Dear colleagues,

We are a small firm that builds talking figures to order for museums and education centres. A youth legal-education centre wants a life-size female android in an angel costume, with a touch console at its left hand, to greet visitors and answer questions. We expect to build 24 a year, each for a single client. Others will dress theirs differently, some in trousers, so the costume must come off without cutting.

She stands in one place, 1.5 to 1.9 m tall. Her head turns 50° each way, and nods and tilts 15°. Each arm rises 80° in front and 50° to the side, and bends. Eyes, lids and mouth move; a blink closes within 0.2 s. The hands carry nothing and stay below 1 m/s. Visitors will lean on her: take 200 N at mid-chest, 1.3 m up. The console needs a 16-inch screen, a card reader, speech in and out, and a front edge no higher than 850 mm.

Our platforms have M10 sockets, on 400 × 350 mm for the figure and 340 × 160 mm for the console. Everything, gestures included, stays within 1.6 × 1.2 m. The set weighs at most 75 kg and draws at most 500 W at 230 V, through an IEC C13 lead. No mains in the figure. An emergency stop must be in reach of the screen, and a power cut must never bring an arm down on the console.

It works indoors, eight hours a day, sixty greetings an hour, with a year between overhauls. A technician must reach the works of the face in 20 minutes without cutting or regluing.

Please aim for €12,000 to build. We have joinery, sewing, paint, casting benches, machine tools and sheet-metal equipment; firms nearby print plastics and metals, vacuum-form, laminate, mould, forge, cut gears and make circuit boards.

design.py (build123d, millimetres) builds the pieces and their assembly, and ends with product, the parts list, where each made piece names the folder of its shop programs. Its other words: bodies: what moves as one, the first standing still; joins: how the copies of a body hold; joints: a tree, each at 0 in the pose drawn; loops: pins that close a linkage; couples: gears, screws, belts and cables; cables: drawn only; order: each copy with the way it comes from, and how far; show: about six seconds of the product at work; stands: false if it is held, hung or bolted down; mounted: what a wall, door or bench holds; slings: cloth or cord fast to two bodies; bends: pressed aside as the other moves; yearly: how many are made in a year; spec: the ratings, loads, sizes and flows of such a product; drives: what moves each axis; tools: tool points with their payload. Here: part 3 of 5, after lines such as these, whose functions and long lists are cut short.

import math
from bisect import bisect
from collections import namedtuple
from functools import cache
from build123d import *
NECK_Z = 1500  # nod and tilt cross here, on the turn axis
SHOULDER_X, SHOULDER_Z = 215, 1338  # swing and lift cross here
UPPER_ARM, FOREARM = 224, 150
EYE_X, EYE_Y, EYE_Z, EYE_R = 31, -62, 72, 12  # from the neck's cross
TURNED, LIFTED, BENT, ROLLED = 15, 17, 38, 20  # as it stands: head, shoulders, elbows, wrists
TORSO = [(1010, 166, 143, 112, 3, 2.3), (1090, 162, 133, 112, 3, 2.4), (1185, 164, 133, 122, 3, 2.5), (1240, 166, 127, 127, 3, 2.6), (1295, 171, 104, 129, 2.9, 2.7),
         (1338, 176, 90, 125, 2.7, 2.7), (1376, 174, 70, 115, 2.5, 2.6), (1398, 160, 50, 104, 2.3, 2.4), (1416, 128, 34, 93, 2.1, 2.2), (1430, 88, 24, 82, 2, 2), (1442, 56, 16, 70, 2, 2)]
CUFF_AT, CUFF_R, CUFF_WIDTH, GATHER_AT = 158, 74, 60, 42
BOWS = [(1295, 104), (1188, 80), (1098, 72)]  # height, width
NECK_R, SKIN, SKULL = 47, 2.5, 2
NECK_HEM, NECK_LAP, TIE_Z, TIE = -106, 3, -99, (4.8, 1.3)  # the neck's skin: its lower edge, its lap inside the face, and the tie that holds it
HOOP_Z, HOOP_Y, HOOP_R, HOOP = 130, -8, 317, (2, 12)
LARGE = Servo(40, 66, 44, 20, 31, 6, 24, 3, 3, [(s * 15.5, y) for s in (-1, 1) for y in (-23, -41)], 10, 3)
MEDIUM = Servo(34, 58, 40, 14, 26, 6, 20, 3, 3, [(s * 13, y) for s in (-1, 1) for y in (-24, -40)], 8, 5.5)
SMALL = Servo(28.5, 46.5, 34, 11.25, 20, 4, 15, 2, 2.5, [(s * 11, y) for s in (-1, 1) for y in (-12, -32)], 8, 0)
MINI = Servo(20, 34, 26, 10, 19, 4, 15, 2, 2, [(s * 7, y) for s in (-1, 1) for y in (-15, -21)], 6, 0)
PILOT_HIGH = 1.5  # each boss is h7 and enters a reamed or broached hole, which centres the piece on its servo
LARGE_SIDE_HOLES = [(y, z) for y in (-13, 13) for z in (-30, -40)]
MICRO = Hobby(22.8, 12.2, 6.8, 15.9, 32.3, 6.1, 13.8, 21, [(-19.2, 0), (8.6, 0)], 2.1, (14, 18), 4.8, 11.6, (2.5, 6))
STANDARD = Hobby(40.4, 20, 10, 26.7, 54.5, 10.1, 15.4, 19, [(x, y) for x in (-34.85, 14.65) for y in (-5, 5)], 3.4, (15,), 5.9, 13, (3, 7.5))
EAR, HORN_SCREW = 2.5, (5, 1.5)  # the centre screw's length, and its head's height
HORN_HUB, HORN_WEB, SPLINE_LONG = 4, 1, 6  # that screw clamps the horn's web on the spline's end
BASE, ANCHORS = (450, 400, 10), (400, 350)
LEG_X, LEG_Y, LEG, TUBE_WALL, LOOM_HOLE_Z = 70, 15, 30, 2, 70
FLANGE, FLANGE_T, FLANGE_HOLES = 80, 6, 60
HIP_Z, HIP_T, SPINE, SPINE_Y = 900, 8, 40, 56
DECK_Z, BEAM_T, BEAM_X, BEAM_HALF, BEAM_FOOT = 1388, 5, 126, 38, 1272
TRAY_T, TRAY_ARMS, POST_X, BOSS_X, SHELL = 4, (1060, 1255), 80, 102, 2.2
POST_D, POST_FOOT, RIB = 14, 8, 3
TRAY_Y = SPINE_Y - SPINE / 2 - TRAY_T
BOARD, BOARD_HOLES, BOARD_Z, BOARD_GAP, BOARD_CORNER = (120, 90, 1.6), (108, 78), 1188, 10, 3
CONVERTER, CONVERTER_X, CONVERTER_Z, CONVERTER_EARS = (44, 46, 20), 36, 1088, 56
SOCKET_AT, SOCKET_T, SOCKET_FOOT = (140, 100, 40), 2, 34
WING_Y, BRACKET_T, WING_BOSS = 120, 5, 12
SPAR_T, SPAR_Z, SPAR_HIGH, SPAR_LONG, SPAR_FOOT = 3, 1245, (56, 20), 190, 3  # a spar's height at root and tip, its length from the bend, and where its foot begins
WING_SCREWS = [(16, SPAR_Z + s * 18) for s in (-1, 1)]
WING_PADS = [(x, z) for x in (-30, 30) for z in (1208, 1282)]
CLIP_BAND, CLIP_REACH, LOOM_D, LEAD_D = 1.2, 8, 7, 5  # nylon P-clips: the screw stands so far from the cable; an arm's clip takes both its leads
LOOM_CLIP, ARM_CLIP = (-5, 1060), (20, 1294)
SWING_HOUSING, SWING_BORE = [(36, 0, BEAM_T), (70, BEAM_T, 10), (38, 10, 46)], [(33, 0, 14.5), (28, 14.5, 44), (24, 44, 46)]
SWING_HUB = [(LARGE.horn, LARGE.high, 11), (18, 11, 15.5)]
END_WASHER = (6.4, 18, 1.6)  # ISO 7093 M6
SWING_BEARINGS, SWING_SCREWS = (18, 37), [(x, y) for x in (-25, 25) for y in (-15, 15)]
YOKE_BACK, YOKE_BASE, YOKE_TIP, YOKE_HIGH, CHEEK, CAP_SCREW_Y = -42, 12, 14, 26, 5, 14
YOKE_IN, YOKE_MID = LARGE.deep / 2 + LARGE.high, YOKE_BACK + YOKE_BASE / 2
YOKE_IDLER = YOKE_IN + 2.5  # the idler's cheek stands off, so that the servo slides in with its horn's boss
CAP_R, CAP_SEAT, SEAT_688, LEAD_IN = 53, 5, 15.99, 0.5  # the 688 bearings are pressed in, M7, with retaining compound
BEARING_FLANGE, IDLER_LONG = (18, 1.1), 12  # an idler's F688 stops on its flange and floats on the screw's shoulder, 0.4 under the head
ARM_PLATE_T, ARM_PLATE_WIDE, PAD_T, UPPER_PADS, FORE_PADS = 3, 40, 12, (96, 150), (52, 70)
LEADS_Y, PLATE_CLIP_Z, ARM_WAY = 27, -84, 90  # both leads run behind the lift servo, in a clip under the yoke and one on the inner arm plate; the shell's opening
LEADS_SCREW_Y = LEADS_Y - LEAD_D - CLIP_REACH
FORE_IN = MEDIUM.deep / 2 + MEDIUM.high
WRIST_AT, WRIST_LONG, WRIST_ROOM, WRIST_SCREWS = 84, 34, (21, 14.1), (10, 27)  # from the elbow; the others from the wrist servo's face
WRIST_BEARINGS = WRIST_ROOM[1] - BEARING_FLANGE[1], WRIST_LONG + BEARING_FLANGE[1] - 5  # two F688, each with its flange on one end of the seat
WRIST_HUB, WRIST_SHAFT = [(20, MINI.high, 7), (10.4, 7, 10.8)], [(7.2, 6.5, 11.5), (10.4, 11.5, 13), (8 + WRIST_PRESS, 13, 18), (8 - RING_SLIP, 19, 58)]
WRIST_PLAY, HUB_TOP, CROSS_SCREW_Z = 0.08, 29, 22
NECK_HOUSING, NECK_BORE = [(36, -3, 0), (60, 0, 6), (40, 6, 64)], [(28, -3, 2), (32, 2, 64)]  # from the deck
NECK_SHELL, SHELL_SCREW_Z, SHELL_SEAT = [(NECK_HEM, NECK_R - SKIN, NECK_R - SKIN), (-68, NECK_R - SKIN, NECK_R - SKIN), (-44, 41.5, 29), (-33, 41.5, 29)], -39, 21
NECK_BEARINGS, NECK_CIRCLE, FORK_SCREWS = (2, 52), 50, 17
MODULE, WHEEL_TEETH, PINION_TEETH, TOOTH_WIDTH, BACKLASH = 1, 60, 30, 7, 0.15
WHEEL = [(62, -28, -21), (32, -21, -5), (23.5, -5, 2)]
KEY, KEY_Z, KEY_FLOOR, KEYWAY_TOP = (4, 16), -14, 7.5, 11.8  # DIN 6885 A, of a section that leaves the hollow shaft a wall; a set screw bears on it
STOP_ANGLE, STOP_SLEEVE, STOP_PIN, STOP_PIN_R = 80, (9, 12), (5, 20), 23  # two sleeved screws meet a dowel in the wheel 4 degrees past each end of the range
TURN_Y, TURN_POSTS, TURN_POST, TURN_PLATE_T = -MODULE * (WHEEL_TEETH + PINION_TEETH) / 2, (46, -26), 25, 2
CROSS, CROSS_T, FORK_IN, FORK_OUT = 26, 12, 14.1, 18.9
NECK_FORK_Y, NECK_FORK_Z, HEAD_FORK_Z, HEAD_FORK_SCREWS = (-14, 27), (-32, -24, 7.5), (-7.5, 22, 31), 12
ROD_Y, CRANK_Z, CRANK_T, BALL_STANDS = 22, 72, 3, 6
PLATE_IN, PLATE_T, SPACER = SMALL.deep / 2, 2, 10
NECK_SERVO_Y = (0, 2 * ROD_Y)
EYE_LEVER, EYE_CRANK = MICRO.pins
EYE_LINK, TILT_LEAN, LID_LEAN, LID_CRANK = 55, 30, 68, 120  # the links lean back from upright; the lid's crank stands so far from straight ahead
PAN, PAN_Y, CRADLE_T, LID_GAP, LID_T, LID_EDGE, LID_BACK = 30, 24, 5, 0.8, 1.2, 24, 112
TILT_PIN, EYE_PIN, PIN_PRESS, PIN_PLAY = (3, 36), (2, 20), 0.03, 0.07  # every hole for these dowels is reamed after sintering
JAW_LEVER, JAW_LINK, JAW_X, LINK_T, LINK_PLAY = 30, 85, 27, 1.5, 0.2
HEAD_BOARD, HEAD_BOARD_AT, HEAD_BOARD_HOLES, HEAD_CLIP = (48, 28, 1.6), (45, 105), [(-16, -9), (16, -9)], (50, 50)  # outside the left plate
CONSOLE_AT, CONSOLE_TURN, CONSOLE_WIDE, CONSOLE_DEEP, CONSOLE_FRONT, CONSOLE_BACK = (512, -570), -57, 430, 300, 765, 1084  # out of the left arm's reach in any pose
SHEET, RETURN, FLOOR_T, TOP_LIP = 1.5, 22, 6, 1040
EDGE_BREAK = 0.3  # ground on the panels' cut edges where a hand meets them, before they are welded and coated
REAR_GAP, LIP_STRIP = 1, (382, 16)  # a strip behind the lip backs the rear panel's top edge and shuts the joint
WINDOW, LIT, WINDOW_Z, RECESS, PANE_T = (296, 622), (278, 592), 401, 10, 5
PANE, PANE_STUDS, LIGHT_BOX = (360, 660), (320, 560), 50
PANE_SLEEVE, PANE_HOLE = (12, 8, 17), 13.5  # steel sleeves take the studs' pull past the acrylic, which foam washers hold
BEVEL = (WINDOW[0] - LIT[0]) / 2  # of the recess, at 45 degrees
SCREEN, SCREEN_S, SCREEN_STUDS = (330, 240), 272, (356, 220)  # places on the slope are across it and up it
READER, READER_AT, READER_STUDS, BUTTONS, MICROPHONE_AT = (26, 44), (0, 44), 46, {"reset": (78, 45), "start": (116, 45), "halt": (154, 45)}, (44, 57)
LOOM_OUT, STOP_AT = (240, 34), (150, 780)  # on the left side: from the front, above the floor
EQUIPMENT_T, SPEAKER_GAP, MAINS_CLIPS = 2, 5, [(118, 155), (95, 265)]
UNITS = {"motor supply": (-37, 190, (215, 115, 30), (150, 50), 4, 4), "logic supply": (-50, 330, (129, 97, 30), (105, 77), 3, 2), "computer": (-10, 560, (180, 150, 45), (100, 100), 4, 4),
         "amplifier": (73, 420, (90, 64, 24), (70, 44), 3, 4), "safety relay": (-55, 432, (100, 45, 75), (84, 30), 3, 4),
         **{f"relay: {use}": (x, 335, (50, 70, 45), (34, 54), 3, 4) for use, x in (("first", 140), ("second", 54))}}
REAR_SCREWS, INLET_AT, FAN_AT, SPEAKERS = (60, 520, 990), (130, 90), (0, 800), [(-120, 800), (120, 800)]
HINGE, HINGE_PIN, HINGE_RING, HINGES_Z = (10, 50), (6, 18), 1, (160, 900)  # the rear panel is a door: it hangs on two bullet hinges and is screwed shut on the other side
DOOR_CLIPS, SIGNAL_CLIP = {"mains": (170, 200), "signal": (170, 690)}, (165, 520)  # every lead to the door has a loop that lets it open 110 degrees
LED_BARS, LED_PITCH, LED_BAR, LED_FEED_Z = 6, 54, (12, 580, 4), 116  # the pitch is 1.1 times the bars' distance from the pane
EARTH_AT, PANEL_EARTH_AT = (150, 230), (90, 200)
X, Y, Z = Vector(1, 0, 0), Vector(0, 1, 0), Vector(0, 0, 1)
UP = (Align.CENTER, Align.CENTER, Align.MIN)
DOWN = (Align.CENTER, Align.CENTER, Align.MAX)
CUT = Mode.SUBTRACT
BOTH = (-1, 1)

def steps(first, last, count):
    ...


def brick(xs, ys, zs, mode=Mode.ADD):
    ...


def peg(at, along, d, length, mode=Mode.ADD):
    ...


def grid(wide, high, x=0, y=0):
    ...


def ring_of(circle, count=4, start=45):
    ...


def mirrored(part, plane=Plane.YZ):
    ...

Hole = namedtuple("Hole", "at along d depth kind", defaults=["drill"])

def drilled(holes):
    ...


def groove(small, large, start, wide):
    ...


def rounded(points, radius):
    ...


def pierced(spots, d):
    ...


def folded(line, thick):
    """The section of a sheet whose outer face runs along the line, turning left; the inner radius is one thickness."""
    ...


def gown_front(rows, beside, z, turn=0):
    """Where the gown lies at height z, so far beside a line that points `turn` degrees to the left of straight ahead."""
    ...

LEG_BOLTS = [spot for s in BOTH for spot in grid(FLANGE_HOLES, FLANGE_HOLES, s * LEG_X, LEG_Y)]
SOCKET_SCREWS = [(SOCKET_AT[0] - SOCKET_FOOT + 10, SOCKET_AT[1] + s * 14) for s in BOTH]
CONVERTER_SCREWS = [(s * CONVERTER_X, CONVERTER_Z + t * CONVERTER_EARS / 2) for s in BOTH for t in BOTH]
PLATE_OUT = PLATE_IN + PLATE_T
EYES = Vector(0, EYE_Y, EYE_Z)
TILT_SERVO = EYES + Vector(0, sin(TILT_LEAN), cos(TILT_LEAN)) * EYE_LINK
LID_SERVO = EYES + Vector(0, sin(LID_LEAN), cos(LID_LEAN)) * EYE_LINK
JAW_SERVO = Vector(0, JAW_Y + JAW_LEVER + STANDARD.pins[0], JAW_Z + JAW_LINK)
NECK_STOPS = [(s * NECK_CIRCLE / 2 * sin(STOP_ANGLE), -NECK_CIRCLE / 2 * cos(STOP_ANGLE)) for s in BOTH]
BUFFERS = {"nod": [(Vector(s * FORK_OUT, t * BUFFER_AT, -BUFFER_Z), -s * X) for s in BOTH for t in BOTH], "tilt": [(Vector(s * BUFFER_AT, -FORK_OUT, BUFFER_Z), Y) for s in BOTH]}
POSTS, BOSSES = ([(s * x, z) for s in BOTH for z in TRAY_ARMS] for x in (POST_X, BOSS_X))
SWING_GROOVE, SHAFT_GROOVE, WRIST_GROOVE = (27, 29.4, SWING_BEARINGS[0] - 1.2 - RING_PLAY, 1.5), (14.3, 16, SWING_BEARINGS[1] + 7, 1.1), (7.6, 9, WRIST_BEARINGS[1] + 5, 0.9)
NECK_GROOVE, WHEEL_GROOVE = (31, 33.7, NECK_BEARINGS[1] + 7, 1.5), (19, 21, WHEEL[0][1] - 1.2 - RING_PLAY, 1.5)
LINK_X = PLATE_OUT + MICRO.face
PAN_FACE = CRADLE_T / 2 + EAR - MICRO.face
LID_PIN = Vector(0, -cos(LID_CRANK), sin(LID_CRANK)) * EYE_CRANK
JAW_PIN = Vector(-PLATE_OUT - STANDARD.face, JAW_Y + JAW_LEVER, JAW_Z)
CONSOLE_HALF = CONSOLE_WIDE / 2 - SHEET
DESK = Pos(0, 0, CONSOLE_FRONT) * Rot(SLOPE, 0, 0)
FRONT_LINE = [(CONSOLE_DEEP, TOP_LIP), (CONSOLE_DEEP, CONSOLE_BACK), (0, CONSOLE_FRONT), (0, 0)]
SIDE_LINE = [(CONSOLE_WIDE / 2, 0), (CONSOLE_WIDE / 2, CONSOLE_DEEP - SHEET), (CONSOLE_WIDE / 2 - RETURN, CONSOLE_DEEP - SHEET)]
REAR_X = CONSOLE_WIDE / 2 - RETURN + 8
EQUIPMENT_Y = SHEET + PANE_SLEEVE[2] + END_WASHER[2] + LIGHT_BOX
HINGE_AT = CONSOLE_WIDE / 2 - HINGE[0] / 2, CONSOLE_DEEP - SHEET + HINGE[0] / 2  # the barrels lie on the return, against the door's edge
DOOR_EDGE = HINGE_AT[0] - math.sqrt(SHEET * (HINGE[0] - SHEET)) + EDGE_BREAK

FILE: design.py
def edges_broken(blank, way, openings=True):
    """Chamfers a panel's outline and openings on the face that looks this way, and on round its bends. Round holes lie under a head or bezel, and stay square."""
    with BuildPart() as part:
        add(blank)
        skin = [part.faces().filter_by(lambda f: f.normal_at().dot(way) > 0.999).sort_by(SortBy.AREA)[-1]]
        for face in skin:
            skin += [other for edge in face.outer_wire().edges() for other in part.faces()
                     if other not in skin and edge in other.edges() and other.normal_at(edge @ 0.5).dot(face.normal_at(edge @ 0.5)) > 0.999]
        rims = [edge for face in skin for edge in (face if openings else face.outer_wire()).edges() if not edge.is_closed]
        chamfer([edge for edge in rims if rims.count(edge) == 1], EDGE_BREAK)
    return part.part


def console_front_blank():
    with BuildPart() as front:
        with BuildSketch(Plane.YZ):
            folded(FRONT_LINE, SHEET)
        extrude(amount=CONSOLE_HALF, both=True)
        with BuildSketch(Plane.XZ):
            with Locations((0, WINDOW_Z)):
                RectangleRounded(*WINDOW, 2)
        extrude(amount=-SHEET, mode=CUT)
        with BuildSketch(Plane(DESK)):
            with Locations((0, SCREEN_S)):
                RectangleRounded(*SCREEN, 2)
            with Locations(READER_AT):
                RectangleRounded(READER[0] + 0.6, READER[1] + 0.6, 3)
            with Locations(*BUTTONS.values()):
                Circle(9.65)
            with Locations(MICROPHONE_AT):
                Circle(5)
        extrude(amount=-SHEET, mode=CUT)
    return front.part


def make_console_front():
    return edges_broken(console_front_blank(), -Y)


def console_side_blank(holes=()):
    with BuildPart() as side:
        with BuildSketch(Plane.XY.offset(FLOOR_T + 2)):
            folded([(SIDE_LINE[0][0], CONSOLE_DEEP - 20), *SIDE_LINE[1:]], SHEET)  # the return for the rear panel
        extrude(amount=TOP_LIP - FLOOR_T - 10)
        with BuildSketch(Plane.YZ.offset(CONSOLE_HALF)) as outline:
            relief, end = CONSOLE_DEEP - 4 * SHEET, TOP_LIP - 8
            Polygon((0, 0), (relief, 0), (relief, end + 3), (CONSOLE_DEEP, end + 3), *FRONT_LINE[1:3], align=None)
            fillet(outline.vertices().sort_by(Axis.Y)[-1], 2 * SHEET)
        extrude(amount=SHEET)
        drilled(holes)
    return side.part


def make_console_right():
    return edges_broken(console_side_blank(), X)


def console_left_blank():
    nuts = [Hole((REAR_X, CONSOLE_DEEP, z), -Y, 5.4, 2 * SHEET) for z in REAR_SCREWS]  # M4 clinch nuts
    return mirrored(console_side_blank([*nuts, Hole((CONSOLE_HALF, *LOOM_OUT), X, 20.4, SHEET), Hole((CONSOLE_HALF, *STOP_AT), X, 22.4, SHEET)]))  # GX20 socket, 22 mm stop button


def make_console_left():
    return edges_broken(console_left_blank(), -X)


def make_lip_strip():
    with BuildPart() as strip:
        with BuildSketch():
            RectangleRounded(*LIP_STRIP, 2)
        extrude(amount=SHEET)
    return strip.part


def make_console_floor():
    with BuildPart() as floor:
        with BuildSketch():
            with Locations((0, SHEET)):
                Rectangle(2 * CONSOLE_HALF, CONSOLE_DEEP - 2 * SHEET, align=(Align.CENTER, Align.MIN))
            pierced(grid(340, 160, 0, 180), 11)  # four M10 anchors
        extrude(amount=FLOOR_T)
    return floor.part


DOOR_SCREWS = [(-REAR_X, z) for z in REAR_SCREWS]
DOOR_CLIP_SCREWS = [(x - d / 2 - CLIP_REACH, z) for (x, z), d in zip(DOOR_CLIPS.values(), (2 * LEAD_D, LOOM_D))]
INLET_SCREWS = [(INLET_AT[0] + s * 20, INLET_AT[1]) for s in BOTH]
FAN_SCREWS, SPEAKER_SCREWS = grid(71.5, 71.5, *FAN_AT), [spot for at in SPEAKERS for spot in grid(63, 63, *at)]


def rear_panel_blank():
    with BuildPart() as rear:
        with BuildSketch(Plane.XZ.offset(-CONSOLE_DEEP)):
            free, top = 3 - CONSOLE_WIDE / 2, TOP_LIP - REAR_GAP
            rounded([(free, 3), (DOOR_EDGE, 3), (DOOR_EDGE, top), (free, top)], 3)
            pierced(DOOR_SCREWS, 5.5)
            pierced(INLET_SCREWS + SPEAKER_SCREWS, 3.4)
            pierced(FAN_SCREWS + DOOR_CLIP_SCREWS, 4.5)
            with Locations(INLET_AT):
                RectangleRounded(27.6, 47.6, 2, mode=CUT)  # IEC 60320 C14 inlet
            for x, z in (FAN_AT, *SPEAKERS):
                for rise in steps(-28, 28, 8):
                    with Locations((x, z + rise)):
                        SlotOverall(2 * round(math.sqrt(34 ** 2 - rise ** 2)), 4, mode=CUT)
            with Locations((-60, 170)):
                with GridLocations(70, 10, 3, 6):
                    SlotOverall(60, 4, mode=CUT)
        extrude(amount=SHEET)
    return rear.part


def make_rear_panel():
    return edges_broken(edges_broken(rear_panel_blank(), -Y, openings=False), Y)  # the open door is held by its edge, so that is broken inside too


def make_pane(thick):
    with BuildPart() as pane:
        with BuildSketch():
            RectangleRounded(*PANE, 4)
            pierced(grid(*PANE_STUDS), PANE_HOLE)
        extrude(amount=thick)
    return pane.part


def make_pane_frame():
    """Its front lies on z = 0."""
    with BuildPart() as frame:
        add(make_pane(RECESS))
        for z, grow in ((0, BEVEL), (BEVEL, 0), (RECESS, 0)):
            with BuildSketch(Plane.XY.offset(z)):
                RectangleRounded(LIT[0] + 2 * grow, LIT[1] + 2 * grow, 2 + grow)
        loft(ruled=True, mode=CUT)
    return frame.part


def make_lit_pane():
    return make_pane(PANE_T)


def make_speaker_ring():
    """Keeps the cone off the rear panel."""
    with BuildPart() as ring:
        with BuildSketch():
            RectangleRounded(78, 78, 10)
            pierced(grid(63, 63), 4)
            Circle(36.5, mode=CUT)
        extrude(amount=SPEAKER_GAP)
    return ring.part


LED_X = [LED_PITCH * (k - (LED_BARS - 1) / 2) for k in range(LED_BARS)]
LED_HOLES = [(x + LED_PITCH / 2, LED_FEED_Z) for x in LED_X[::2]]
PLATE_CLIP_SCREWS = [(x, z - LOOM_D / 2 - CLIP_REACH) for x, z in MAINS_CLIPS] + [(SIGNAL_CLIP[0] - LOOM_D / 2 - CLIP_REACH, SIGNAL_CLIP[1])]


def make_equipment_plate():
    with BuildPart() as plate:
        with BuildSketch(Plane.XZ.offset(-EQUIPMENT_Y)):
            with Locations((0, WINDOW_Z)):
                RectangleRounded(PANE[0], PANE_STUDS[1] + 40, 6)
            pierced(grid(*PANE_STUDS, 0, WINDOW_Z), 7)
            for x, z, _, pattern, m, _ in UNITS.values():
                pierced(grid(*pattern, x, z), m + 0.5)
            pierced(LED_HOLES, 16)  # grommets
            pierced(PLATE_CLIP_SCREWS, 4.5)
        extrude(amount=-EQUIPMENT_T)
    return plate.part


# ================================================================ bought parts
HEADS = {"ISO4762": {2: (3.8, 2), 3: (5.5, 3), 4: (7, 4), 5: (8.5, 5), 8: (13, 8)}, "ISO7380": {2.5: (4.7, 1.4), 3: (5.7, 1.65), 4: (7.6, 2.2), 6: (10.5, 3.3)}, "TAPPING": {2.2: (4.2, 1.8)}}


def make_screw(name):
    standard, size = name.split()[:2]
    d, length = (float(v) for v in size.lstrip("M").split("x"))
    with BuildPart() as screw:
        Cylinder(d / 2, length, align=DOWN)
        chamfer(screw.edges().sort_by(Axis.Z)[0], 0.12 * d)
        if standard == "ISO10642":
            Cone(d / 2, 1.12 * d, 0.62 * d, align=DOWN)
        top = 0
        if standard in HEADS:
            across, top = HEADS[standard][d]
            Cylinder(across / 2, top, align=UP)
            fillet(screw.edges().sort_by(Axis.Z)[-1], (0.1 if standard == "ISO4762" else 0.8) * top)
        if standard != "ROD":
            with BuildSketch(Plane.XY.offset(top)):
                RegularPolygon((0.38 if standard == "ISO4762" else 0.26) * d, 6, major_radius=False)
            extrude(amount=-0.55 * (top or d), mode=CUT)
    return screw.part


def make_shoulder_screw(shoulder, length, m, thread, head, high):
    """The shoulder's end lies on z = 0."""
    with BuildPart() as screw:
        Cylinder(m / 2, thread, align=DOWN)
        Cylinder(shoulder / 2, length, align=UP)
        peg((0, 0, length), Z, head, high)
        with BuildSketch(Plane.XY.offset(length + high)):
            RegularPolygon(shoulder / 4, 6, major_radius=False)
        extrude(amount=-0.55 * high, mode=CUT)
    return screw.part


def make_dowel(d, length):
    with BuildPart() as dowel:
        Cylinder(d / 2, length, align=UP)
        chamfer(dowel.edges().filter_by(GeomType.CIRCLE), d / 10)
    return dowel.part


def make_key():
    with BuildPart() as key:
        with BuildSketch():
            SlotOverall(KEY[1], KEY[0])
        extrude(amount=KEY[0])
        chamfer(key.edges().filter_by(Plane.XY), 0.2)
    return key.part


def make_hexagon(across, bore, length, stud=0):
    """A nut or standoff; with a stud, its bore is blind."""
    with BuildPart() as nut:
        with BuildSketch():
            RegularPolygon(across / 2, 6, major_radius=False)
        extrude(amount=length)
        peg((0, 0, length), -Z, bore, stud or length, CUT)
        if stud:
            Cylinder(bore / 2, stud, align=DOWN)
    return nut.part


def make_lock_nut(across, bore, metal, high):
    with BuildPart() as nut:
        add(make_hexagon(across, bore, metal))
        add(make_tube_of(bore, (across - 0.4, metal, high)))
    return nut.part


def make_p_clip(d):
    """Drawn closed on z = 0, round a cable along y; its screw is at +x."""
    with BuildPart() as clip:
        with BuildSketch(Plane.XZ):
            Rectangle(d / 2 + CLIP_REACH + 5, 2 * CLIP_BAND, align=Align.MIN)
            with Locations((0, d / 2 + CLIP_BAND)):
                Circle(d / 2 + CLIP_BAND)
                Circle(d / 2, mode=CUT)
        extrude(amount=5, both=True)
        drilled([Hole((d / 2 + CLIP_REACH, 0, 0), Z, 4.4, 2 * CLIP_BAND)])
    return clip.part


def make_neck_tie():
    """Drawn tight, 0.3 into the skin, with its head at +y."""
    (wide, thick), inner = TIE, NECK_R - 0.3
    with BuildPart() as tie:
        Cylinder(inner + thick, wide)
        brick((-4, 4), (inner - 1, inner + 6), (-4, 4))
        Cylinder(inner, 10, mode=CUT)
    return tie.part


def make_round(*rows, bores=()):
    """A round bought part from rows of (diameter, from, to)."""
    with BuildPart() as part:
        for sizes, mode in ((rows, Mode.ADD), (bores, CUT)):
            for d, start, end in sizes:
                peg((0, 0, start), Z, d, end - start, mode)
    return part.part


def make_tube_of(bore, *rows):
    return make_round(*rows, bores=[(bore, -100, 100)])


def make_mushroom():
    with BuildPart() as button:
        add(make_round((29.5, 0, 11), (22, -14, 20), (40, 20, 39)))
        fillet(button.edges().sort_by(Axis.Z)[-1], 6)
        brick((-10, 10), (-4, 4), (-47, -14))
    return button.part


BEARINGS = {"6902": (15, 19.2, 28, 7), "6804": (20, 23.8, 32, 7), "688": (8, 10.6, 16, 5), "624": (4, 6.9, 13, 5)}  # bore, inner ring, outside, width


def make_ring(name, outer):
    bore, middle, outside, width = BEARINGS[name]
    with BuildPart() as ring:
        Cylinder((outside if outer else middle) / 2, width, align=UP)
        Cylinder((middle + 0.1 if outer else bore) / 2, width, align=UP, mode=CUT)
        chamfer(ring.edges().filter_by(GeomType.CIRCLE).group_by(SortBy.RADIUS)[-outer], 0.3)
        for z in (0, width - 0.2) * outer:
            peg((0, 0, z), Z, outside - middle + bore, 0.2, CUT)  # the shields lie back
    return ring.part

def make_flanged_ring():
    """The outer ring of an F688, with its flange at the top."""
    with BuildPart() as ring:
        add(make_ring("688", True))
        (across, thick), (*_, outside, width) = BEARING_FLANGE, BEARINGS["688"]
        add(make_tube_of(outside - 1, (across, width - thick, width)))
    return ring.part


def make_circlip(small, large, thick, gap):
    with BuildPart() as clip:
        Cylinder(large / 2, thick, align=UP)
        Cylinder(small / 2, thick, align=UP, mode=CUT)
        brick((-gap / 2, gap / 2), (0, large), (0, thick), CUT)
    return clip.part


def servo_threads(kind):
    """The tapped holes of a bus servo's case, as (place, direction, thread, depth)."""
    holes = [((x, y, z), way, kind.case_m, 6) for z, way in ((0, -Z), (-kind.deep, Z))[:1 + (kind in (MEDIUM, SMALL))] for x, y in kind.holes]
    if kind is LARGE:
        holes += [((s * kind.wide / 2, z, y - kind.deep / 2), -s * X, 3, 6) for s in BOTH for y, z in LARGE_SIDE_HOLES]
    return holes


def horn_threads(kind):
    return [((x, y, kind.high), -Z, kind.horn_m, kind.high - 0.4) for x, y in ring_of(kind.circle)]


def idler_thread(kind):
    return [((0, 0, kind.sunk - kind.deep - kind.high), Z, 6, 13)] if kind.sunk else []


def make_servo_case(kind):
    """Its face lies on z = 0, the output on the z axis, the long end toward -y; two bus sockets are let into that end."""
    with BuildPart() as case:
        brick((-kind.wide / 2, kind.wide / 2), (kind.axis - kind.long, kind.axis), (-kind.deep, 0))
        chamfer(case.edges().filter_by(Axis.Z).group_by(Axis.Y)[-1], kind.wide / 6)
        peg((0, 0, 0), -Z, 8.2, 4, CUT)
        for s in BOTH:
            brick((s * 1, s * 6), (kind.axis - kind.long, kind.axis - kind.long + 3), (-kind.deep / 2 - 5, -kind.deep / 2 + 5), CUT)
        if kind.sunk:
            peg((0, 0, -kind.deep), -Z, 10.4, kind.high)
            peg((0, 0, -kind.deep - kind.high), Z, 8.04, kind.sunk, CUT)
        drilled([Hole(*hole) for hole in servo_threads(kind) + idler_thread(kind)])
    return case.part


def make_servo_horn(kind):
    with BuildPart() as horn:
        peg((0, 0, 0.4), Z, kind.horn, kind.high - 0.4)
        peg((0, 0, -3.9), Z, 8.1, 5)
        peg((0, 0, kind.high), Z, kind.pilot - 0.02, PILOT_HIGH)
        chamfer(horn.edges().sort_by(Axis.Z)[-1], 0.3)
        drilled([Hole(*hole) for hole in horn_threads(kind)])
    return horn.part


def make_hobby_case(kind):
    """The ears' underside lies on z = 0, the output on the z axis, the long end toward -x."""
    middle = kind.axis - kind.long / 2
    with BuildPart() as case:
        brick((kind.axis - kind.long, kind.axis), (-kind.wide / 2, kind.wide / 2), (-kind.down, kind.up))
        brick((middle - kind.ears / 2, middle + kind.ears / 2), (-kind.wide / 2, kind.wide / 2), (0, EAR))
        peg((0, 0, kind.up), Z, kind.collar, kind.face - kind.up - HORN_HUB - 0.5)
        drilled([Hole((0, 0, kind.face - HORN_WEB), -Z, kind.spline + 0.1, SPLINE_LONG + 0.1), *(Hole((x, y, 0), Z, kind.hole + 0.2, EAR) for x, y in kind.holes)])
    return case.part


def pin_threads(kind):
    return [((r, 0, kind.face), -Z, 2, 2.5) for r in kind.pins]


def make_hobby_horn(kind):
    with BuildPart() as horn:
        with BuildSketch(Plane.XY.offset(kind.face)):
            with Locations((kind.reach / 2, 0)):
                SlotOverall(kind.reach, 5.4)
        extrude(amount=-2.5)
        peg((0, 0, kind.face), -Z, kind.spline + 3.2, HORN_HUB)
        drilled([Hole((0, 0, kind.face), -Z, kind.screw[0] + 0.2, HORN_WEB), Hole((0, 0, kind.face - HORN_WEB), -Z, kind.spline, HORN_HUB), *(Hole(*hole) for hole in pin_threads(kind))])
    return horn.part


def spline_ends(kind):
    return kind.face - HORN_WEB - SPLINE_LONG, kind.face - HORN_WEB


def make_hobby_spline(kind):
    return make_tube_of(kind.screw[0], (kind.spline, *spline_ends(kind)))


def make_horn_screw(kind):
    (m, flange), (length, high) = kind.screw, HORN_SCREW
    with BuildPart() as screw:
        add(make_round((m, -length, 0), (flange, 0, 0.5), (1.8 * m, 0.5, high)))
        with BuildSketch(Plane.XY.offset(high)):
            RegularPolygon(0.3 * m, 6, major_radius=False)
        extrude(amount=-1, mode=CUT)
    return screw.part


SOCKET_LONG, ROD_IN = 16, 8


def make_link_ball():
    """Its bore runs along z; the long collar bears on the work at -z."""
    with BuildPart() as ball:
        Sphere(4)
        peg((0, 0, -BALL_STANDS), Z, 4.6, BALL_STANDS + 4)
        Cylinder(1.55, 20, mode=CUT)
    return ball.part


def make_link_socket():
    with BuildPart() as socket:
        Cylinder(6, 3)
        brick((5, 9), (-2.7, 2.7), (-1.5, 1.5))
        peg((8, 0, 0), X, 5.6, SOCKET_LONG - 8)
        Sphere(4.04, mode=CUT)
        peg((SOCKET_LONG, 0, 0), -X, 3, ROD_IN + 1, CUT)
    return socket.part


def make_converter():
    wide, long, high = CONVERTER
    with BuildPart() as converter:
        Box(wide, long, high, align=UP)
        Box(14, CONVERTER_EARS + 10, 3, align=UP)
        with Locations((0, 0, high)):
            with GridLocations(6, 1, 6, 1):
                Box(2.5, long, 6, mode=CUT)
        drilled([Hole((0, s * CONVERTER_EARS / 2, 0), Z, 4.5, 3) for s in BOTH])
    return converter.part


def unit_threads(name):
    _, _, _, pattern, m, enters = UNITS[name]
    return [((x, y, 0), Z, m, enters) for x, y in grid(*pattern)]


def make_unit(name):
    """A boxed unit on its base, with the step for its terminals at +x."""
    long, wide, high = UNITS[name][2]
    with BuildPart() as unit:
        Box(long, wide, high, align=UP)
        brick((long / 2 - 17, long / 2), (3 - wide / 2, wide / 2 - 3), (high / 2, high), CUT)
        drilled([Hole(at, way, m, enters + 2) for at, way, m, enters in unit_threads(name)])
    return unit.part


def make_desk_unit(flange, body, face, studs):
    """Lies under the desk, whose underside is z = 0, on welded studs; its face stands in the cut-out."""
    with BuildPart() as unit:
        Box(*flange, 3, align=DOWN)
        Box(*body, align=DOWN)
        with BuildSketch():
            RectangleRounded(*face[:2], 3)
        extrude(amount=face[2])
        drilled([Hole((x, y, 0), -Z, d, depth) for x, y in studs for d, depth in ((5.5, 3), (7.5, 1.2))])
    return unit.part


def make_inlet():
    with BuildPart() as inlet:
        with BuildSketch():
            RectangleRounded(31, 51.5, 2)
            SlotOverall(50, 12)
        extrude(amount=3)
        drilled([Hole((s * 20, 0, 3), -Z, 3.4, 3, "sunk") for s in BOTH])
        with BuildSketch():
            RectangleRounded(27, 47, 2)
        extrude(amount=-28)
        brick((-12, 12), (-22, -6), (-14, 3), CUT)
        brick((-9, 9), (8, 20), (3, 7))
    return inlet.part


def make_fan():
    with BuildPart() as fan:
        with BuildSketch():
            RectangleRounded(80, 80, 4)
            pierced(grid(71.5, 71.5), 4.3)
            Circle(38, mode=CUT)
        extrude(amount=25)
        groove(79, 120, 4, 17)  # between the flanges
        Box(78, 3, 3, align=UP)
        Box(3, 78, 3, align=UP)
        Cylinder(17, 23, align=UP)
        for k in range(7):
            with Locations(Rot(0, 0, 360 * k / 7) * Pos(25, 0, 13) * Rot(40, 0, 0)):
                Box(22, 20, 1.2)
    return fan.part


def make_speaker():
    with BuildPart() as speaker:
        with BuildSketch():
            RectangleRounded(78, 78, 10)
            pierced(grid(63, 63), 4)
        extrude(amount=2)
        Cone(36, 22, 20, align=UP)
        peg((0, 0, 20), Z, 50, 14)
        Cone(33, 10, 13, align=UP, mode=CUT)
    return speaker.part


def make_led_bar():
    with BuildPart() as bar:
        Box(*LED_BAR, align=UP)
    return bar.part


def make_touch_screen():
    return make_desk_unit((SCREEN_STUDS[0] + 16, SCREEN[1] + 22), (SCREEN[0] + 6, SCREEN[1] + 10, 30), (SCREEN[0] - 0.6, SCREEN[1] - 0.6, SHEET), grid(*SCREEN_STUDS))


def make_card_reader():
    wide, long = READER
    with BuildPart() as reader:
        add(make_desk_unit((READER_STUDS + 14, long + 4), (wide + 4, long + 4, 18), (wide, long, 2 * SHEET), [(s * READER_STUDS / 2, 0) for s in BOTH]))
        with BuildSketch(Plane.XY.offset(2 * SHEET)):
            with Locations((0, (wide - long) / 2)):
                RectangleRounded(wide - 6, wide - 6, 2)  # its lit window
        extrude(amount=-1, mode=CUT)
    return reader.part


def make_hinge_half(side):
    """The barrel lies on z = 0 along y; side -1 is the lower half, with the pin."""
    (d, long), (pin, lift) = HINGE, HINGE_PIN
    face = (0, side * HINGE_RING / 2, d / 2)
    with BuildPart() as half:
        peg(face, side * Y, d, (long - HINGE_RING) / 2)
        fillet(half.edges().filter_by(GeomType.CIRCLE).sort_by(Axis.Y)[-(side > 0)], 3.6)
        if side < 0:
            peg(face, Y, pin, lift + HINGE_RING / 2)
            chamfer(half.edges().filter_by(GeomType.CIRCLE).sort_by(Axis.Y)[-1], 0.9)
        else:
            peg(face, Y, pin + 0.2, lift + HINGE_RING / 2, CUT)
    return half.part


def make_hinge_ring():
    thick = HINGE_RING - 0.04
    with BuildPart() as ring:
        for d, mode in ((HINGE[0], Mode.ADD), (HINGE_PIN[0] + 0.2, CUT)):
            peg((0, -thick / 2, HINGE[0] / 2), Y, d, thick, mode)
    return ring.part


def make_loom_plug():
    with BuildPart() as plug:
        add(make_round((23.5, 4, 17), (21, 17, 34), (14, 34, 45), bores=[(20, 4, 12)]))
        Cylinder(16.7 / 2, 13, align=UP)
    return plug.part


def make_earth_tag():
    with BuildPart() as tag:
        add(make_tube_of(4.3, (8, 0, 1)))
        brick((3.5, 14), (-1.7, 1.7), (0, 1))
    return tag.part


# ================================================================ where everything sits
def at(origin, z_dir=Z, x_dir=None):
    return Location(Plane(origin=origin, z_dir=z_dir, x_dir=x_dir))


def on(frame, spots, z=0):
    return [frame * Pos(x, y, z) for x, y in spots]


def toward(frame, way):
    return (frame * Pos(way)).position - frame.position


HERE, OVER = Pos(0, 0, 0), Rot(180, 0, 0)
SIDES = {"right": -1, "left": 1}
DECK = Pos(0, 0, DECK_Z)
TURNING = DECK * Rot(0, 0, TURNED)
HEAD_AT = Pos(0, 0, NECK_Z) * Rot(0, 0, TURNED)
EYES_AT = HEAD_AT * Pos(EYES)
CONSOLE = Pos(*CONSOLE_AT, 0) * Rot(0, 0, CONSOLE_TURN)
UNDER_DESK = CONSOLE * DESK * Pos(0, 0, -SHEET)
SHOULDER = {s: Pos(s * SHOULDER_X, 0, SHOULDER_Z) * Rot(0, 0, 90 - 90 * s) for s in BOTH}  # +x points outward
UPPER = {s: SHOULDER[s] * Rot(0, -LIFTED, 0) for s in BOTH}
FORE = {s: UPPER[s] * Pos(0, 0, -UPPER_ARM) * Rot(-s * BENT, 0, 0) for s in BOTH}
HAND = {s: FORE[s] * Pos(0, 0, -FOREARM) * Rot(0, 0, -ROLLED) for s in BOTH}
# the servos' faces
SWING = {s: SHOULDER[s] * at((BEAM_X - SHOULDER_X, 0, 0), X, Y) for s in BOTH}
LIFT, ELBOW = at((0, -LARGE.deep / 2, 0), -Y, X), at((MEDIUM.deep / 2, 0, 0), X, -Y)
WRIST = {s: FORE[s] * Pos(0, 0, -WRIST_AT) * Rot(0, 0, 90 - 90 * s) * OVER for s in BOTH}  # its sockets face the back
TURN_SERVO = Pos(0, TURN_Y, DECK_Z - BEAM_T - TURN_POST - TURN_PLATE_T) * Rot(0, 0, 90)
NECK_SERVO = {s: HEAD_AT * at((s * PLATE_IN, y, CRANK_Z), s * X, s * Y) for s, y in zip((1, -1), NECK_SERVO_Y)}
PAN_SERVO = EYES_AT * Pos(0, PAN_Y, CRADLE_T / 2 + EAR) * OVER
ROD_FOOT = {s: Vector(s * (FORK_OUT + BALL_STANDS), ROD_Y, 0) for s in BOTH}
ROD_TOP = {s: Vector(s * (PLATE_IN + SMALL.high + CRANK_T + BALL_STANDS), ROD_Y, CRANK_Z) for s in BOTH}
ROD_LONG, PIVOT_LONG = 56, 2
# the three linkages in the head: servo, its kind, the side of its horn, and the pin that its link moves
LINKAGES = {"eye tilt": (TILT_SERVO, MICRO, 1, EYES + Vector(LINK_X, EYE_CRANK, 0), EYE_LINK), "lids": (LID_SERVO, MICRO, -1, EYES + LID_PIN - X * LINK_X, EYE_LINK),
            "jaw": (JAW_SERVO, STANDARD, -1, JAW_PIN, JAW_LINK)}
CRANKS = {"eye tilt": Y * EYE_CRANK, "lids": LID_PIN, "jaw": -Y * STANDARD.pins[0]}


def hobby_at(name, x_dir=-Y):
    spot, _, s, _, _ = LINKAGES[name]
    return HEAD_AT * at(spot + X * (s * PLATE_OUT), s * X, x_dir)


def pins_of(name):
    """The link's pivots, on the piece that it moves and on the horn."""
    spot, _, s, pin, _ = LINKAGES[name]
    return [HEAD_AT * at(p, s * X, spot + CRANKS[name] + X * pin.X - pin) for p in (pin, spot + CRANKS[name] + X * pin.X)]


def on_bodice(z):
    return at(gown_front(TORSO, 0, z), X.cross(gown_front(TORSO, 0, z + 30) - gown_front(TORSO, 0, z - 30)), X)


def clip_screw(clip, d):
    return clip * Pos(d / 2 + CLIP_REACH, 0, 2 * CLIP_BAND)


def chest_side(s):
    face, clip = SWING[s], at((s * (BEAM_X + BEAM_T), *ARM_CLIP), s * X, -Z)
    return {"Large servo: swing": [face], "Countersunk screw M3x10: swing servo": on(face, LARGE.holes, BEAM_T), "Swing housing": [face],
            "Cap screw M5x10": on(face, SWING_SCREWS, SWING_HOUSING[1][2]), "Outer ring 6902: near": [face * Pos(0, 0, SWING_BEARINGS[0])], "Outer ring 6902: far": [face * Pos(0, 0, SWING_BEARINGS[1])],
            "Swing spacer": [face * Pos(0, 0, SWING_BEARINGS[0] + 7)], "Bore circlip 28": [face * Pos(0, 0, SWING_BEARINGS[0] - 1.2)],
            "Large cable clip: beam": [clip], "Button screw M4x8: arm clip": [clip_screw(clip, 2 * LEAD_D)]}


def arm(side):
    s = SIDES[side]
    face, top, upper, fore, wrist, hand = SWING[s], SHOULDER[s], UPPER[s], FORE[s], WRIST[s], HAND[s]
    elbow, sleeve, shaft = upper * Pos(0, 0, -UPPER_ARM) * ELBOW, fore * Rot(0, 0, 90 - 90 * s), hand * Pos(0, 0, FOREARM - WRIST_AT) * OVER
    plate_out, end = LARGE.wide / 2 + ARM_PLATE_T, top * at((YOKE_BACK + YOKE_BASE, 0, 0), X)
    lift_idler, elbow_idler = at(Y * (YOKE_IDLER + BEARING_FLANGE[1]), Y), at(X * (-FORE_IN - BEARING_FLANGE[1]), -X)
    yoke_clip, plate_clip = top * at((YOKE_MID, s * LEADS_Y, -YOKE_HIGH / 2), -Z, -s * Y), upper * at((-LARGE.wide / 2, s * LEADS_Y, PLATE_CLIP_Z), X, -s * Y)
    near, far = Pos(0, 0, WRIST_BEARINGS[0] + 5) * OVER, Pos(0, 0, WRIST_BEARINGS[1])
    return {
        f"{side} shoulder": {
            "Large horn: swing": [face], "Swing hub": [face], "Cap screw M3x10: swing horn": on(face, ring_of(LARGE.circle), SWING_HUB[0][2]), "Swing shaft": [face],
            "Inner ring 6902: near": [face * Pos(0, 0, SWING_BEARINGS[0])], "Inner ring 6902: far": [face * Pos(0, 0, SWING_BEARINGS[1])], "Shaft circlip 15": [face * Pos(0, 0, SHAFT_GROOVE[2])],
            "Yoke": [top], "End washer: yoke": [end], "Button screw M6x16": [end * Pos(0, 0, END_WASHER[2])], "Outer ring F688: lift": [top * lift_idler],
            "Large horn: lift": [top * LIFT], "Cap screw M3x10: lift horn": on(top * LIFT, ring_of(LARGE.circle), LARGE.high + CHEEK),
            "Large cable clip: yoke": [yoke_clip], "Button screw M4x10: yoke clip": [clip_screw(yoke_clip, 2 * LEAD_D)],
            "Shoulder cap": [top], "Cap screw M3x10: shoulder cap": on(top, [(YOKE_MID, t * CAP_SCREW_Y) for t in BOTH], YOKE_HIGH / 2 + CAP_SEAT)},
        f"{side} upper arm": {
            "Large servo: lift": [upper * LIFT], "Inner ring F688: lift": [upper * lift_idler], "Idler screw: lift": [upper * at((0, YOKE_IN - LARGE.sunk, 0), Y)],
            "Arm plate": [upper * at((t * LARGE.wide / 2, 0, 0), t * X, t * Y) for t in BOTH],
            "Button screw M3x8: lift servo": [upper * at((t * plate_out, y, z), t * X) for t in BOTH for y, z in LARGE_SIDE_HOLES],
            "Large cable clip: plate": [plate_clip], "Button screw M4x12: plate clip": [upper * at((-plate_out, s * LEADS_SCREW_Y, PLATE_CLIP_Z), -X)],
            "Lock nut M4: plate clip": [clip_screw(plate_clip, 2 * LEAD_D)],
            "Elbow servo": [elbow], "Button screw M3x8: elbow servo": [upper * at((t * plate_out, y, -UPPER_ARM - z), t * X) for t in BOTH for y, z in MEDIUM.holes],
            "Inner ring F688: elbow": [upper * Pos(0, 0, -UPPER_ARM) * elbow_idler], "Idler screw: elbow": [upper * at((MEDIUM.sunk - FORE_IN, 0, -UPPER_ARM), -X)],
            "Upper arm pad: outer": [upper * Pos(0, 0, -v) for v in UPPER_PADS], "Upper arm pad: inner": [upper * Pos(0, 0, -v) * Rot(0, 0, 180) for v in UPPER_PADS],
            "Upper sleeve outer": [upper], "Upper sleeve inner": [upper], "Sleeve gusset": [upper], "Gusset return": [upper], "Gusset underlay": [upper]},
        f"{side} forearm": {
            "Elbow horn": [fore * ELBOW], "Horn plate": [fore * at((FORE_IN, 0, 0), X, Y)], "Cap screw M3x10: elbow horn": on(fore * ELBOW, ring_of(MEDIUM.circle), MEDIUM.high + CHEEK),
            "Idler plate": [fore * at((-FORE_IN, 0, 0), -X, -Y)], "Outer ring F688: elbow": [fore * elbow_idler], "Wrist housing": [wrist],
            "Button screw M4x12: wrist housing": [wrist * at((t * (FORE_IN + CHEEK), 0, z), t * X) for t in BOTH for z in WRIST_SCREWS],
            "Wrist servo": [wrist], "Cap screw M2x8": on(wrist, MINI.holes, 4), "Outer ring F688: near": [wrist * near], "Outer ring F688: far": [wrist * far],
            "Forearm pad: outer": [fore * Pos(0, 0, -v) for v in FORE_PADS], "Forearm pad: inner": [fore * Pos(0, 0, -v) * Rot(0, 0, 180) for v in FORE_PADS],
            "Fore sleeve back": [sleeve], "Fore sleeve front": [sleeve], "Fur cuff": [sleeve * Pos(0, 0, -CUFF_AT)]},
        f"{side} hand": {
            "Wrist horn": [shaft], "Wrist hub": [shaft], "Cap screw M2x6: wrist horn": on(shaft, ring_of(MINI.circle), WRIST_HUB[0][2]), "Wrist shaft": [shaft],
            "Inner ring F688: near": [shaft * near], "Inner ring F688: far": [shaft * far], "Shaft circlip 8": [shaft * Pos(0, 0, WRIST_GROOVE[2])],
            f"Hand core {side}": [hand], f"Hand {side}": [hand], "Cap screw M3x10: hand": [hand * at((0, -s * 8, CROSS_SCREW_Z), -s * Y)]}}


def buffers(joint):
    return {f"Button screw M4x10: {joint}": [HEAD_AT * at(spot, -way) for spot, way in BUFFERS[joint]],
            f"Buffer: {joint}": [HEAD_AT * at(spot + way * (FORK_OUT - FORK_IN), way) for spot, way in BUFFERS[joint]]}


def neck_rod(side):
    s = SIDES[side]
    along, crank = (ROD_TOP[s] - ROD_FOOT[s]).normalized(), NECK_SERVO[s] * Pos(0, 0, SMALL.high)
    return {
        f"{side} crank": {"Small horn: neck": [NECK_SERVO[s]], "Neck crank": [crank], "Cap screw M2x6: crank": on(crank, ring_of(SMALL.circle), CRANK_T),
                          "Link ball: top": [HEAD_AT * at(ROD_TOP[s], s * X)], "Cap screw M3x14: top": [HEAD_AT * at(ROD_TOP[s] + X * (4 * s), s * X)]},
        f"{side} rod": {"Link socket: foot": [HEAD_AT * at(ROD_FOOT[s], along.cross(-s * Y), along)], "Link socket: top": [HEAD_AT * at(ROD_TOP[s], along.cross(-s * Y), -along)],
                        "Neck rod": [HEAD_AT * at((ROD_FOOT[s] + ROD_TOP[s] + along * ROD_LONG) / 2, along)]}}


def linkage(name):
    _, kind, _, _, length = LINKAGES[name]
    size = "Micro" if kind is MICRO else "Jaw"
    return {f"{name} horn": {**{f"{size} {part}: {name}": [hobby_at(name, CRANKS[name])] for part in ("spline", "horn")}, f"Pivot screw: {name} horn": pins_of(name)[1:],
                             f"{size} horn screw: {name}": [hobby_at(name) * Pos(0, 0, kind.face)]},
            f"{name} link": {f"{'Eye' if kind is MICRO else 'Jaw'} link: {name}": [pins_of(name)[0] * Pos(0, 0, LINK_PLAY)]}}


def pivot(name):
    return {f"Insert M2: {name}": pins_of(name)[:1], f"Pivot screw: {name}": pins_of(name)[:1]}


def eye(side):
    middle = EYES_AT * Pos(SIDES[side] * EYE_X, 0, 0)
    lever = middle * Pos(0, EYE_LEVER, PAN_FACE) * OVER
    return {f"{side} eye": {"Eyeball": [middle], "Iris": [middle], "Eye pin": [middle * Pos(0, 0, -EYE_PIN[1] / 2)], "Insert M2: eye": [lever], "Pivot screw: eye": [lever]}}


TRAY_FRONT, TRAY_BACK = at((0, TRAY_Y, 0), -Y, X), at((0, TRAY_Y + TRAY_T, 0), Y, -X)
HEAD_SIDE = HEAD_AT * at((PLATE_OUT, 0, 0), X, Y)
HEAD_BOARD_FOOT, FACE_CLIP = HEAD_SIDE * Pos(*HEAD_BOARD_AT, 0), HEAD_SIDE * Pos(*HEAD_CLIP, 0)
WING_FACE = at((0, WING_Y, 0), Y, -X)
BASE_SOCKET, LOOM_SOCKET = at(Vector(SOCKET_AT) - X * SOCKET_T, X), CONSOLE * at((-CONSOLE_HALF, *LOOM_OUT), -X)
INSIDE_FRONT, EQUIPMENT = CONSOLE * at((0, SHEET, 0), Y, -X), CONSOLE * at((0, EQUIPMENT_Y, 0), -Y, X)
REAR_IN, REAR_OUT = CONSOLE * at((0, CONSOLE_DEEP - SHEET, 0), -Y, X), CONSOLE * at((0, CONSOLE_DEEP, 0), Y, X) * Rot(0, 0, 180)
EARTHS = [CONSOLE * at((CONSOLE_HALF, *EARTH_AT), -X, -Z), REAR_IN * Pos(*PANEL_EARTH_AT, 0) * Rot(0, 0, -90)]
TRAY_CLIP, PLATE_CLIPS = TRAY_FRONT * Pos(*LOOM_CLIP, 0), [CONSOLE * at((x, EQUIPMENT_Y + EQUIPMENT_T, z), Y, way) for (x, z), way in zip([*MAINS_CLIPS, SIGNAL_CLIP], (-Z, -Z, -X))]
STOP = CONSOLE * at((-CONSOLE_WIDE / 2, *STOP_AT), -X)
LIGHT_STUDS = grid(*PANE_STUDS, 0, WINDOW_Z)
DESK_STUDS = grid(*SCREEN_STUDS, 0, SCREEN_S) + [(READER_AT[0] + s * READER_STUDS / 2, READER_AT[1]) for s in BOTH]
HANGERS = [(s * TURN_POSTS[0], TURN_POSTS[1]) for s in BOTH]


def outside(spots, z=0):
    """Places on the rear panel's outer face, which is seen from behind."""
    return on(REAR_OUT, [(-x, y) for x, y in spots], z)


def unit_at(name):
    return CONSOLE * at((UNITS[name][0], EQUIPMENT_Y + EQUIPMENT_T, UNITS[name][1]), Y, X)


def unit_screws():
    screws = {}
    for x, z, _, pattern, m, enters in UNITS.values():
        screws.setdefault(f"Button screw M{m}x{EQUIPMENT_T + enters}: units", []).extend(on(EQUIPMENT, grid(*pattern, x, z)))
    return screws


def in_head(spots, x):
    return [HEAD_AT * at((s * x, y, z), s * X) for s in BOTH for y, z in spots]


# for each body, the places of its pieces; what follows a colon says which use of the piece it is
LAYOUT = {
    "stand": {
        "Base plate": [HERE], "Leg flange: foot": on(HERE, [(s * LEG_X, LEG_Y) for s in BOTH], BASE[2]), "Leg tube": on(HERE, [(s * LEG_X, LEG_Y) for s in BOTH], BASE[2] + FLANGE_T),
        "Leg flange: top": on(HERE, [(s * LEG_X, LEG_Y) for s in BOTH], HIP_Z - HIP_T - FLANGE_T), "Grommet: leg": [at((LEG_X, LEG_Y + LEG / 2, BASE[2] + FLANGE_T + LOOM_HOLE_Z), Y)],
        "Cap screw M8x14: foot": on(HERE, LEG_BOLTS, BASE[2] + FLANGE_T), "Cap screw M8x14: hip": [at((x, y, HIP_Z - HIP_T - FLANGE_T), -Z) for x, y in LEG_BOLTS],
        "Hip plate": [Pos(0, 0, HIP_Z - HIP_T)], "Spine": [Pos(0, SPINE_Y, HIP_Z)], "Shoulder beam": [HERE], "Tray": [HERE],
        "Socket bracket": [HERE], "Cap screw M4x10: socket": on(HERE, SOCKET_SCREWS, BASE[2] + SOCKET_T),
        "Loom socket: base": [BASE_SOCKET], "Socket nut: base": [BASE_SOCKET * Pos(0, 0, SOCKET_T)], "Loom plug: base": [BASE_SOCKET * Pos(0, 0, 1)],
        "Board standoff: chest": on(TRAY_FRONT, grid(*BOARD_HOLES, 0, BOARD_Z)), "Controller board": on(TRAY_FRONT, [(0, BOARD_Z)], BOARD_GAP),
        "Button screw M3x6: board": on(TRAY_FRONT, grid(*BOARD_HOLES, 0, BOARD_Z), BOARD_GAP + BOARD[2]),
        "Converter 12 V": on(TRAY_FRONT, [(-CONVERTER_X, CONVERTER_Z)]), "Converter 6 V": on(TRAY_FRONT, [(CONVERTER_X, CONVERTER_Z)]), "Button screw M4x8: converter": on(TRAY_FRONT, CONVERTER_SCREWS, 3),
        "Cable clip: loom": [TRAY_CLIP], "Button screw M4x6: loom clip": [clip_screw(TRAY_CLIP, LOOM_D)],
        **{key: chest_side(-1)[key] + spots for key, spots in chest_side(1).items()},
        "Neck housing": [DECK], "Cap screw M4x10: neck": on(DECK, ring_of(NECK_CIRCLE), NECK_HOUSING[1][2]), "Neck spacer": [DECK * Pos(0, 0, NECK_BEARINGS[0] + 7)],
        "Cap screw M5x25": on(DECK, NECK_STOPS, NECK_HOUSING[1][2]), "Stop sleeve": on(DECK, NECK_STOPS, -BEAM_T - STOP_SLEEVE[1]),
        "Outer ring 6804: low": [DECK * Pos(0, 0, NECK_BEARINGS[0])], "Outer ring 6804: high": [DECK * Pos(0, 0, NECK_BEARINGS[1])], "Bore circlip 32": [DECK * Pos(0, 0, NECK_GROOVE[2])],
        "Small servo: turn": [TURN_SERVO], "Turn plate": [Pos(0, 0, TURN_SERVO.position.Z)], "Button screw M2.5x6: turn": on(TURN_SERVO, SMALL.holes, TURN_PLATE_T),
        "Turn standoff": on(DECK, HANGERS, -BEAM_T - TURN_POST), "Button screw M4x10: above": on(DECK, HANGERS), "Button screw M4x8: below": [at((x, y, TURN_SERVO.position.Z), -Z) for x, y in HANGERS],
        "Torso front": [HERE], "Cap screw M4x12: front shell": on(TRAY_FRONT, POSTS, POST_FOOT),
        "Torso back": [HERE], "Insert M4": on(WING_FACE, WING_PADS), "Cap screw M4x12: back shell": on(TRAY_BACK, BOSSES, POST_FOOT),
        "Wing bracket": [HERE], "Button screw M4x12: bracket": on(WING_FACE, WING_PADS, BRACKET_T), "Wing left": [HERE], "Wing right": [HERE],
        "Wing spar: right": [Pos(0, 0, SPAR_Z) * Rot(0, 180, 0)], "Wing spar: left": [Pos(0, 0, SPAR_Z)],
        "Button screw M4x8: wing": on(WING_FACE, [(s * x, z) for s in BOTH for x, z in WING_SCREWS], BRACKET_T + SPAR_T),
        "Skirt front": [HERE], "Skirt back": [HERE], "Hoop": [Pos(0, HOOP_Y, HOOP_Z)], "Bodice front": [HERE], "Bodice back": [HERE], "Ruffle left": [HERE], "Ruffle right": [HERE],
        "Fur trim left": [HERE], "Fur trim right": [HERE], "Large bow": [on_bodice(BOWS[0][0])], "Small bow": [on_bodice(z) for z, _ in BOWS[1:]], "Collar": [HERE],
        **{f"Shoulder strap {side}": [HERE] for side in SIDES}, **{f"Sleeve head {side}": [Pos(s * SHOULDER_X, 0, SHOULDER_Z)] for side, s in SIDES.items()},
        **{f"Shoulder {layer}": [SHOULDER[s] for s in BOTH] for layer in ("return", "underlay")},
        # the console
        "Console floor": [CONSOLE], "Console front": [CONSOLE], "Console left": [CONSOLE], "Console right": [CONSOLE], "Rear panel": [CONSOLE], "Lip strip": on(REAR_IN, [(0, TOP_LIP)]),
        "Clinch nut": on(REAR_IN, DOOR_SCREWS, SHEET), "Button screw M4x6: rear": outside(DOOR_SCREWS),
        **{f"Hinge {part}": [CONSOLE * at((HINGE_AT[0], CONSOLE_DEEP - SHEET, z), Y, -X) for z in HINGES_Z] for part in ("pin", "ring", "socket")},
        **{f"{name}: door": [REAR_IN * Pos(*DOOR_CLIPS[use], 0) * Rot(0, 0, 180)] for name, use in (("Large cable clip", "mains"), ("Cable clip", "signal"))},
        "Button screw M4x10: door clip": outside(DOOR_CLIP_SCREWS), "Lock nut M4: door clip": on(REAR_IN, DOOR_CLIP_SCREWS, 2 * CLIP_BAND),
        "Long stud": on(INSIDE_FRONT, LIGHT_STUDS), "Pane frame": on(INSIDE_FRONT, [(0, WINDOW_Z)]), "Lit pane": on(INSIDE_FRONT, [(0, WINDOW_Z)], RECESS),
        "Pane sleeve": on(INSIDE_FRONT, LIGHT_STUDS), "Foam washer": on(INSIDE_FRONT, LIGHT_STUDS, RECESS + PANE_T), "End washer: pane": on(INSIDE_FRONT, LIGHT_STUDS, PANE_SLEEVE[2]),
        "Light box standoff": on(INSIDE_FRONT, LIGHT_STUDS, PANE_SLEEVE[2] + END_WASHER[2]), "Equipment plate": [CONSOLE],
        "Button screw M6x12": on(INSIDE_FRONT, LIGHT_STUDS, EQUIPMENT_Y + EQUIPMENT_T - SHEET),
        "LED bar": on(EQUIPMENT, [(x, WINDOW_Z) for x in LED_X]), **{name.capitalize(): [unit_at(name)] for name in UNITS},
        **unit_screws(), "Grommet: light": on(EQUIPMENT, LED_HOLES), "Cable clip: equipment": PLATE_CLIPS,
        "Button screw M4x8: equipment clip": [clip_screw(clip, LOOM_D) for clip in PLATE_CLIPS], "Nut M4: equipment clip": on(EQUIPMENT, PLATE_CLIP_SCREWS),
        "Short stud: desk": [spot * OVER for spot in on(UNDER_DESK, DESK_STUDS)], "Nut M4: desk": [spot * OVER for spot in on(UNDER_DESK, DESK_STUDS, -3)],
        "Touch screen": on(UNDER_DESK, [(0, SCREEN_S)]), "Card reader": on(UNDER_DESK, [READER_AT]), "Microphone": on(UNDER_DESK, [MICROPHONE_AT], SHEET - 4),
        "Push button": on(UNDER_DESK, BUTTONS.values(), SHEET), "Push button nut": on(UNDER_DESK, BUTTONS.values(), -3),
        **{f"{name}: {use}": [stud * Pos(0, 0, z)] for use, stud in zip(("earth", "panel"), EARTHS) for name, z in (("Short stud", 0), ("Earth tag", 1), ("Toothed washer", 2), ("Nut M4", 2.5))},
        "Loom socket: console": [LOOM_SOCKET], "Socket nut: console": [LOOM_SOCKET * Pos(0, 0, SHEET)], "Loom plug: console": [LOOM_SOCKET * Pos(0, 0, 1)],
        "Mains inlet": outside([INLET_AT]), "Countersunk screw M3x10: inlet": outside(INLET_SCREWS, 3), "Lock nut M3: inlet": on(REAR_IN, INLET_SCREWS),
        "Fan": on(REAR_IN, [FAN_AT]), "Button screw M4x12: fan": outside(FAN_SCREWS), "Lock nut M4: fan": on(REAR_IN, FAN_SCREWS, 4),
        "Speaker ring": on(REAR_IN, SPEAKERS), "Speaker": on(REAR_IN, SPEAKERS, SPEAKER_GAP), "Cap screw M3x14: speaker": outside(SPEAKER_SCREWS),
        "Lock nut M3: speaker": on(REAR_IN, SPEAKER_SCREWS, SPEAKER_GAP + 2),
        "Stop collar": [STOP], "Stop button": [STOP * Pos(0, 0, 1)], "Stop button nut": [STOP * Pos(0, 0, -SHEET) * OVER]},
    **arm("right"), **arm("left"),

    "pinion": {"Small horn: turn": [TURN_SERVO], "Neck pinion": [TURN_SERVO * Pos(0, 0, SMALL.high)], "Cap screw M2x10": on(TURN_SERVO, ring_of(SMALL.circle), SMALL.high + TOOTH_WIDTH)},
    "neck": {
        "Neck shaft": [TURNING], "Inner ring 6804: low": [TURNING * Pos(0, 0, NECK_BEARINGS[0])], "Inner ring 6804: high": [TURNING * Pos(0, 0, NECK_BEARINGS[1])],
        "Neck wheel": [TURNING], "Parallel key": [TURNING * at((KEY_FLOOR, 0, KEY_Z), X, Z)], "Set screw M5x6": [TURNING * at((KEY_FLOOR + KEY[0] + 6, 0, KEY_Z), X)],
        "Stop pin": [TURNING * Pos(0, -STOP_PIN_R, WHEEL[0][1])], "Shaft circlip 20": [TURNING * Pos(0, 0, WHEEL[0][1]) * OVER],
        "Neck shell front": [HEAD_AT], "Neck shell back": [HEAD_AT], "Button screw M4x10: neck shell": [HEAD_AT * at((0, s * SHELL_SEAT, SHELL_SCREW_Z), s * Y) for s in BOTH],
        "Neck skin": [HEAD_AT], "Neck tie": [HEAD_AT * Pos(0, 0, TIE_Z)], **buffers("nod"),
        "Neck fork": [HEAD_AT], "Cap screw M3x16": on(HEAD_AT, grid(FORK_SCREWS, FORK_SCREWS), NECK_FORK_Z[1]), "Flanged bush: nod": [HEAD_AT * at(X * (s * FORK_IN), -s * X) for s in BOTH],
        "Link ball: foot": [HEAD_AT * at(ROD_FOOT[s], s * X) for s in BOTH], "Cap screw M3x14: foot": [HEAD_AT * at(ROD_FOOT[s] + X * (4 * s), s * X) for s in BOTH]},
    "cross": {"Neck cross": [HEAD_AT], **{f"Cross pin: {name}": [HEAD_AT * at(way * (s * CROSS / 2), way * s) for s in BOTH] for name, way in (("nod", X), ("tilt", Y))}},
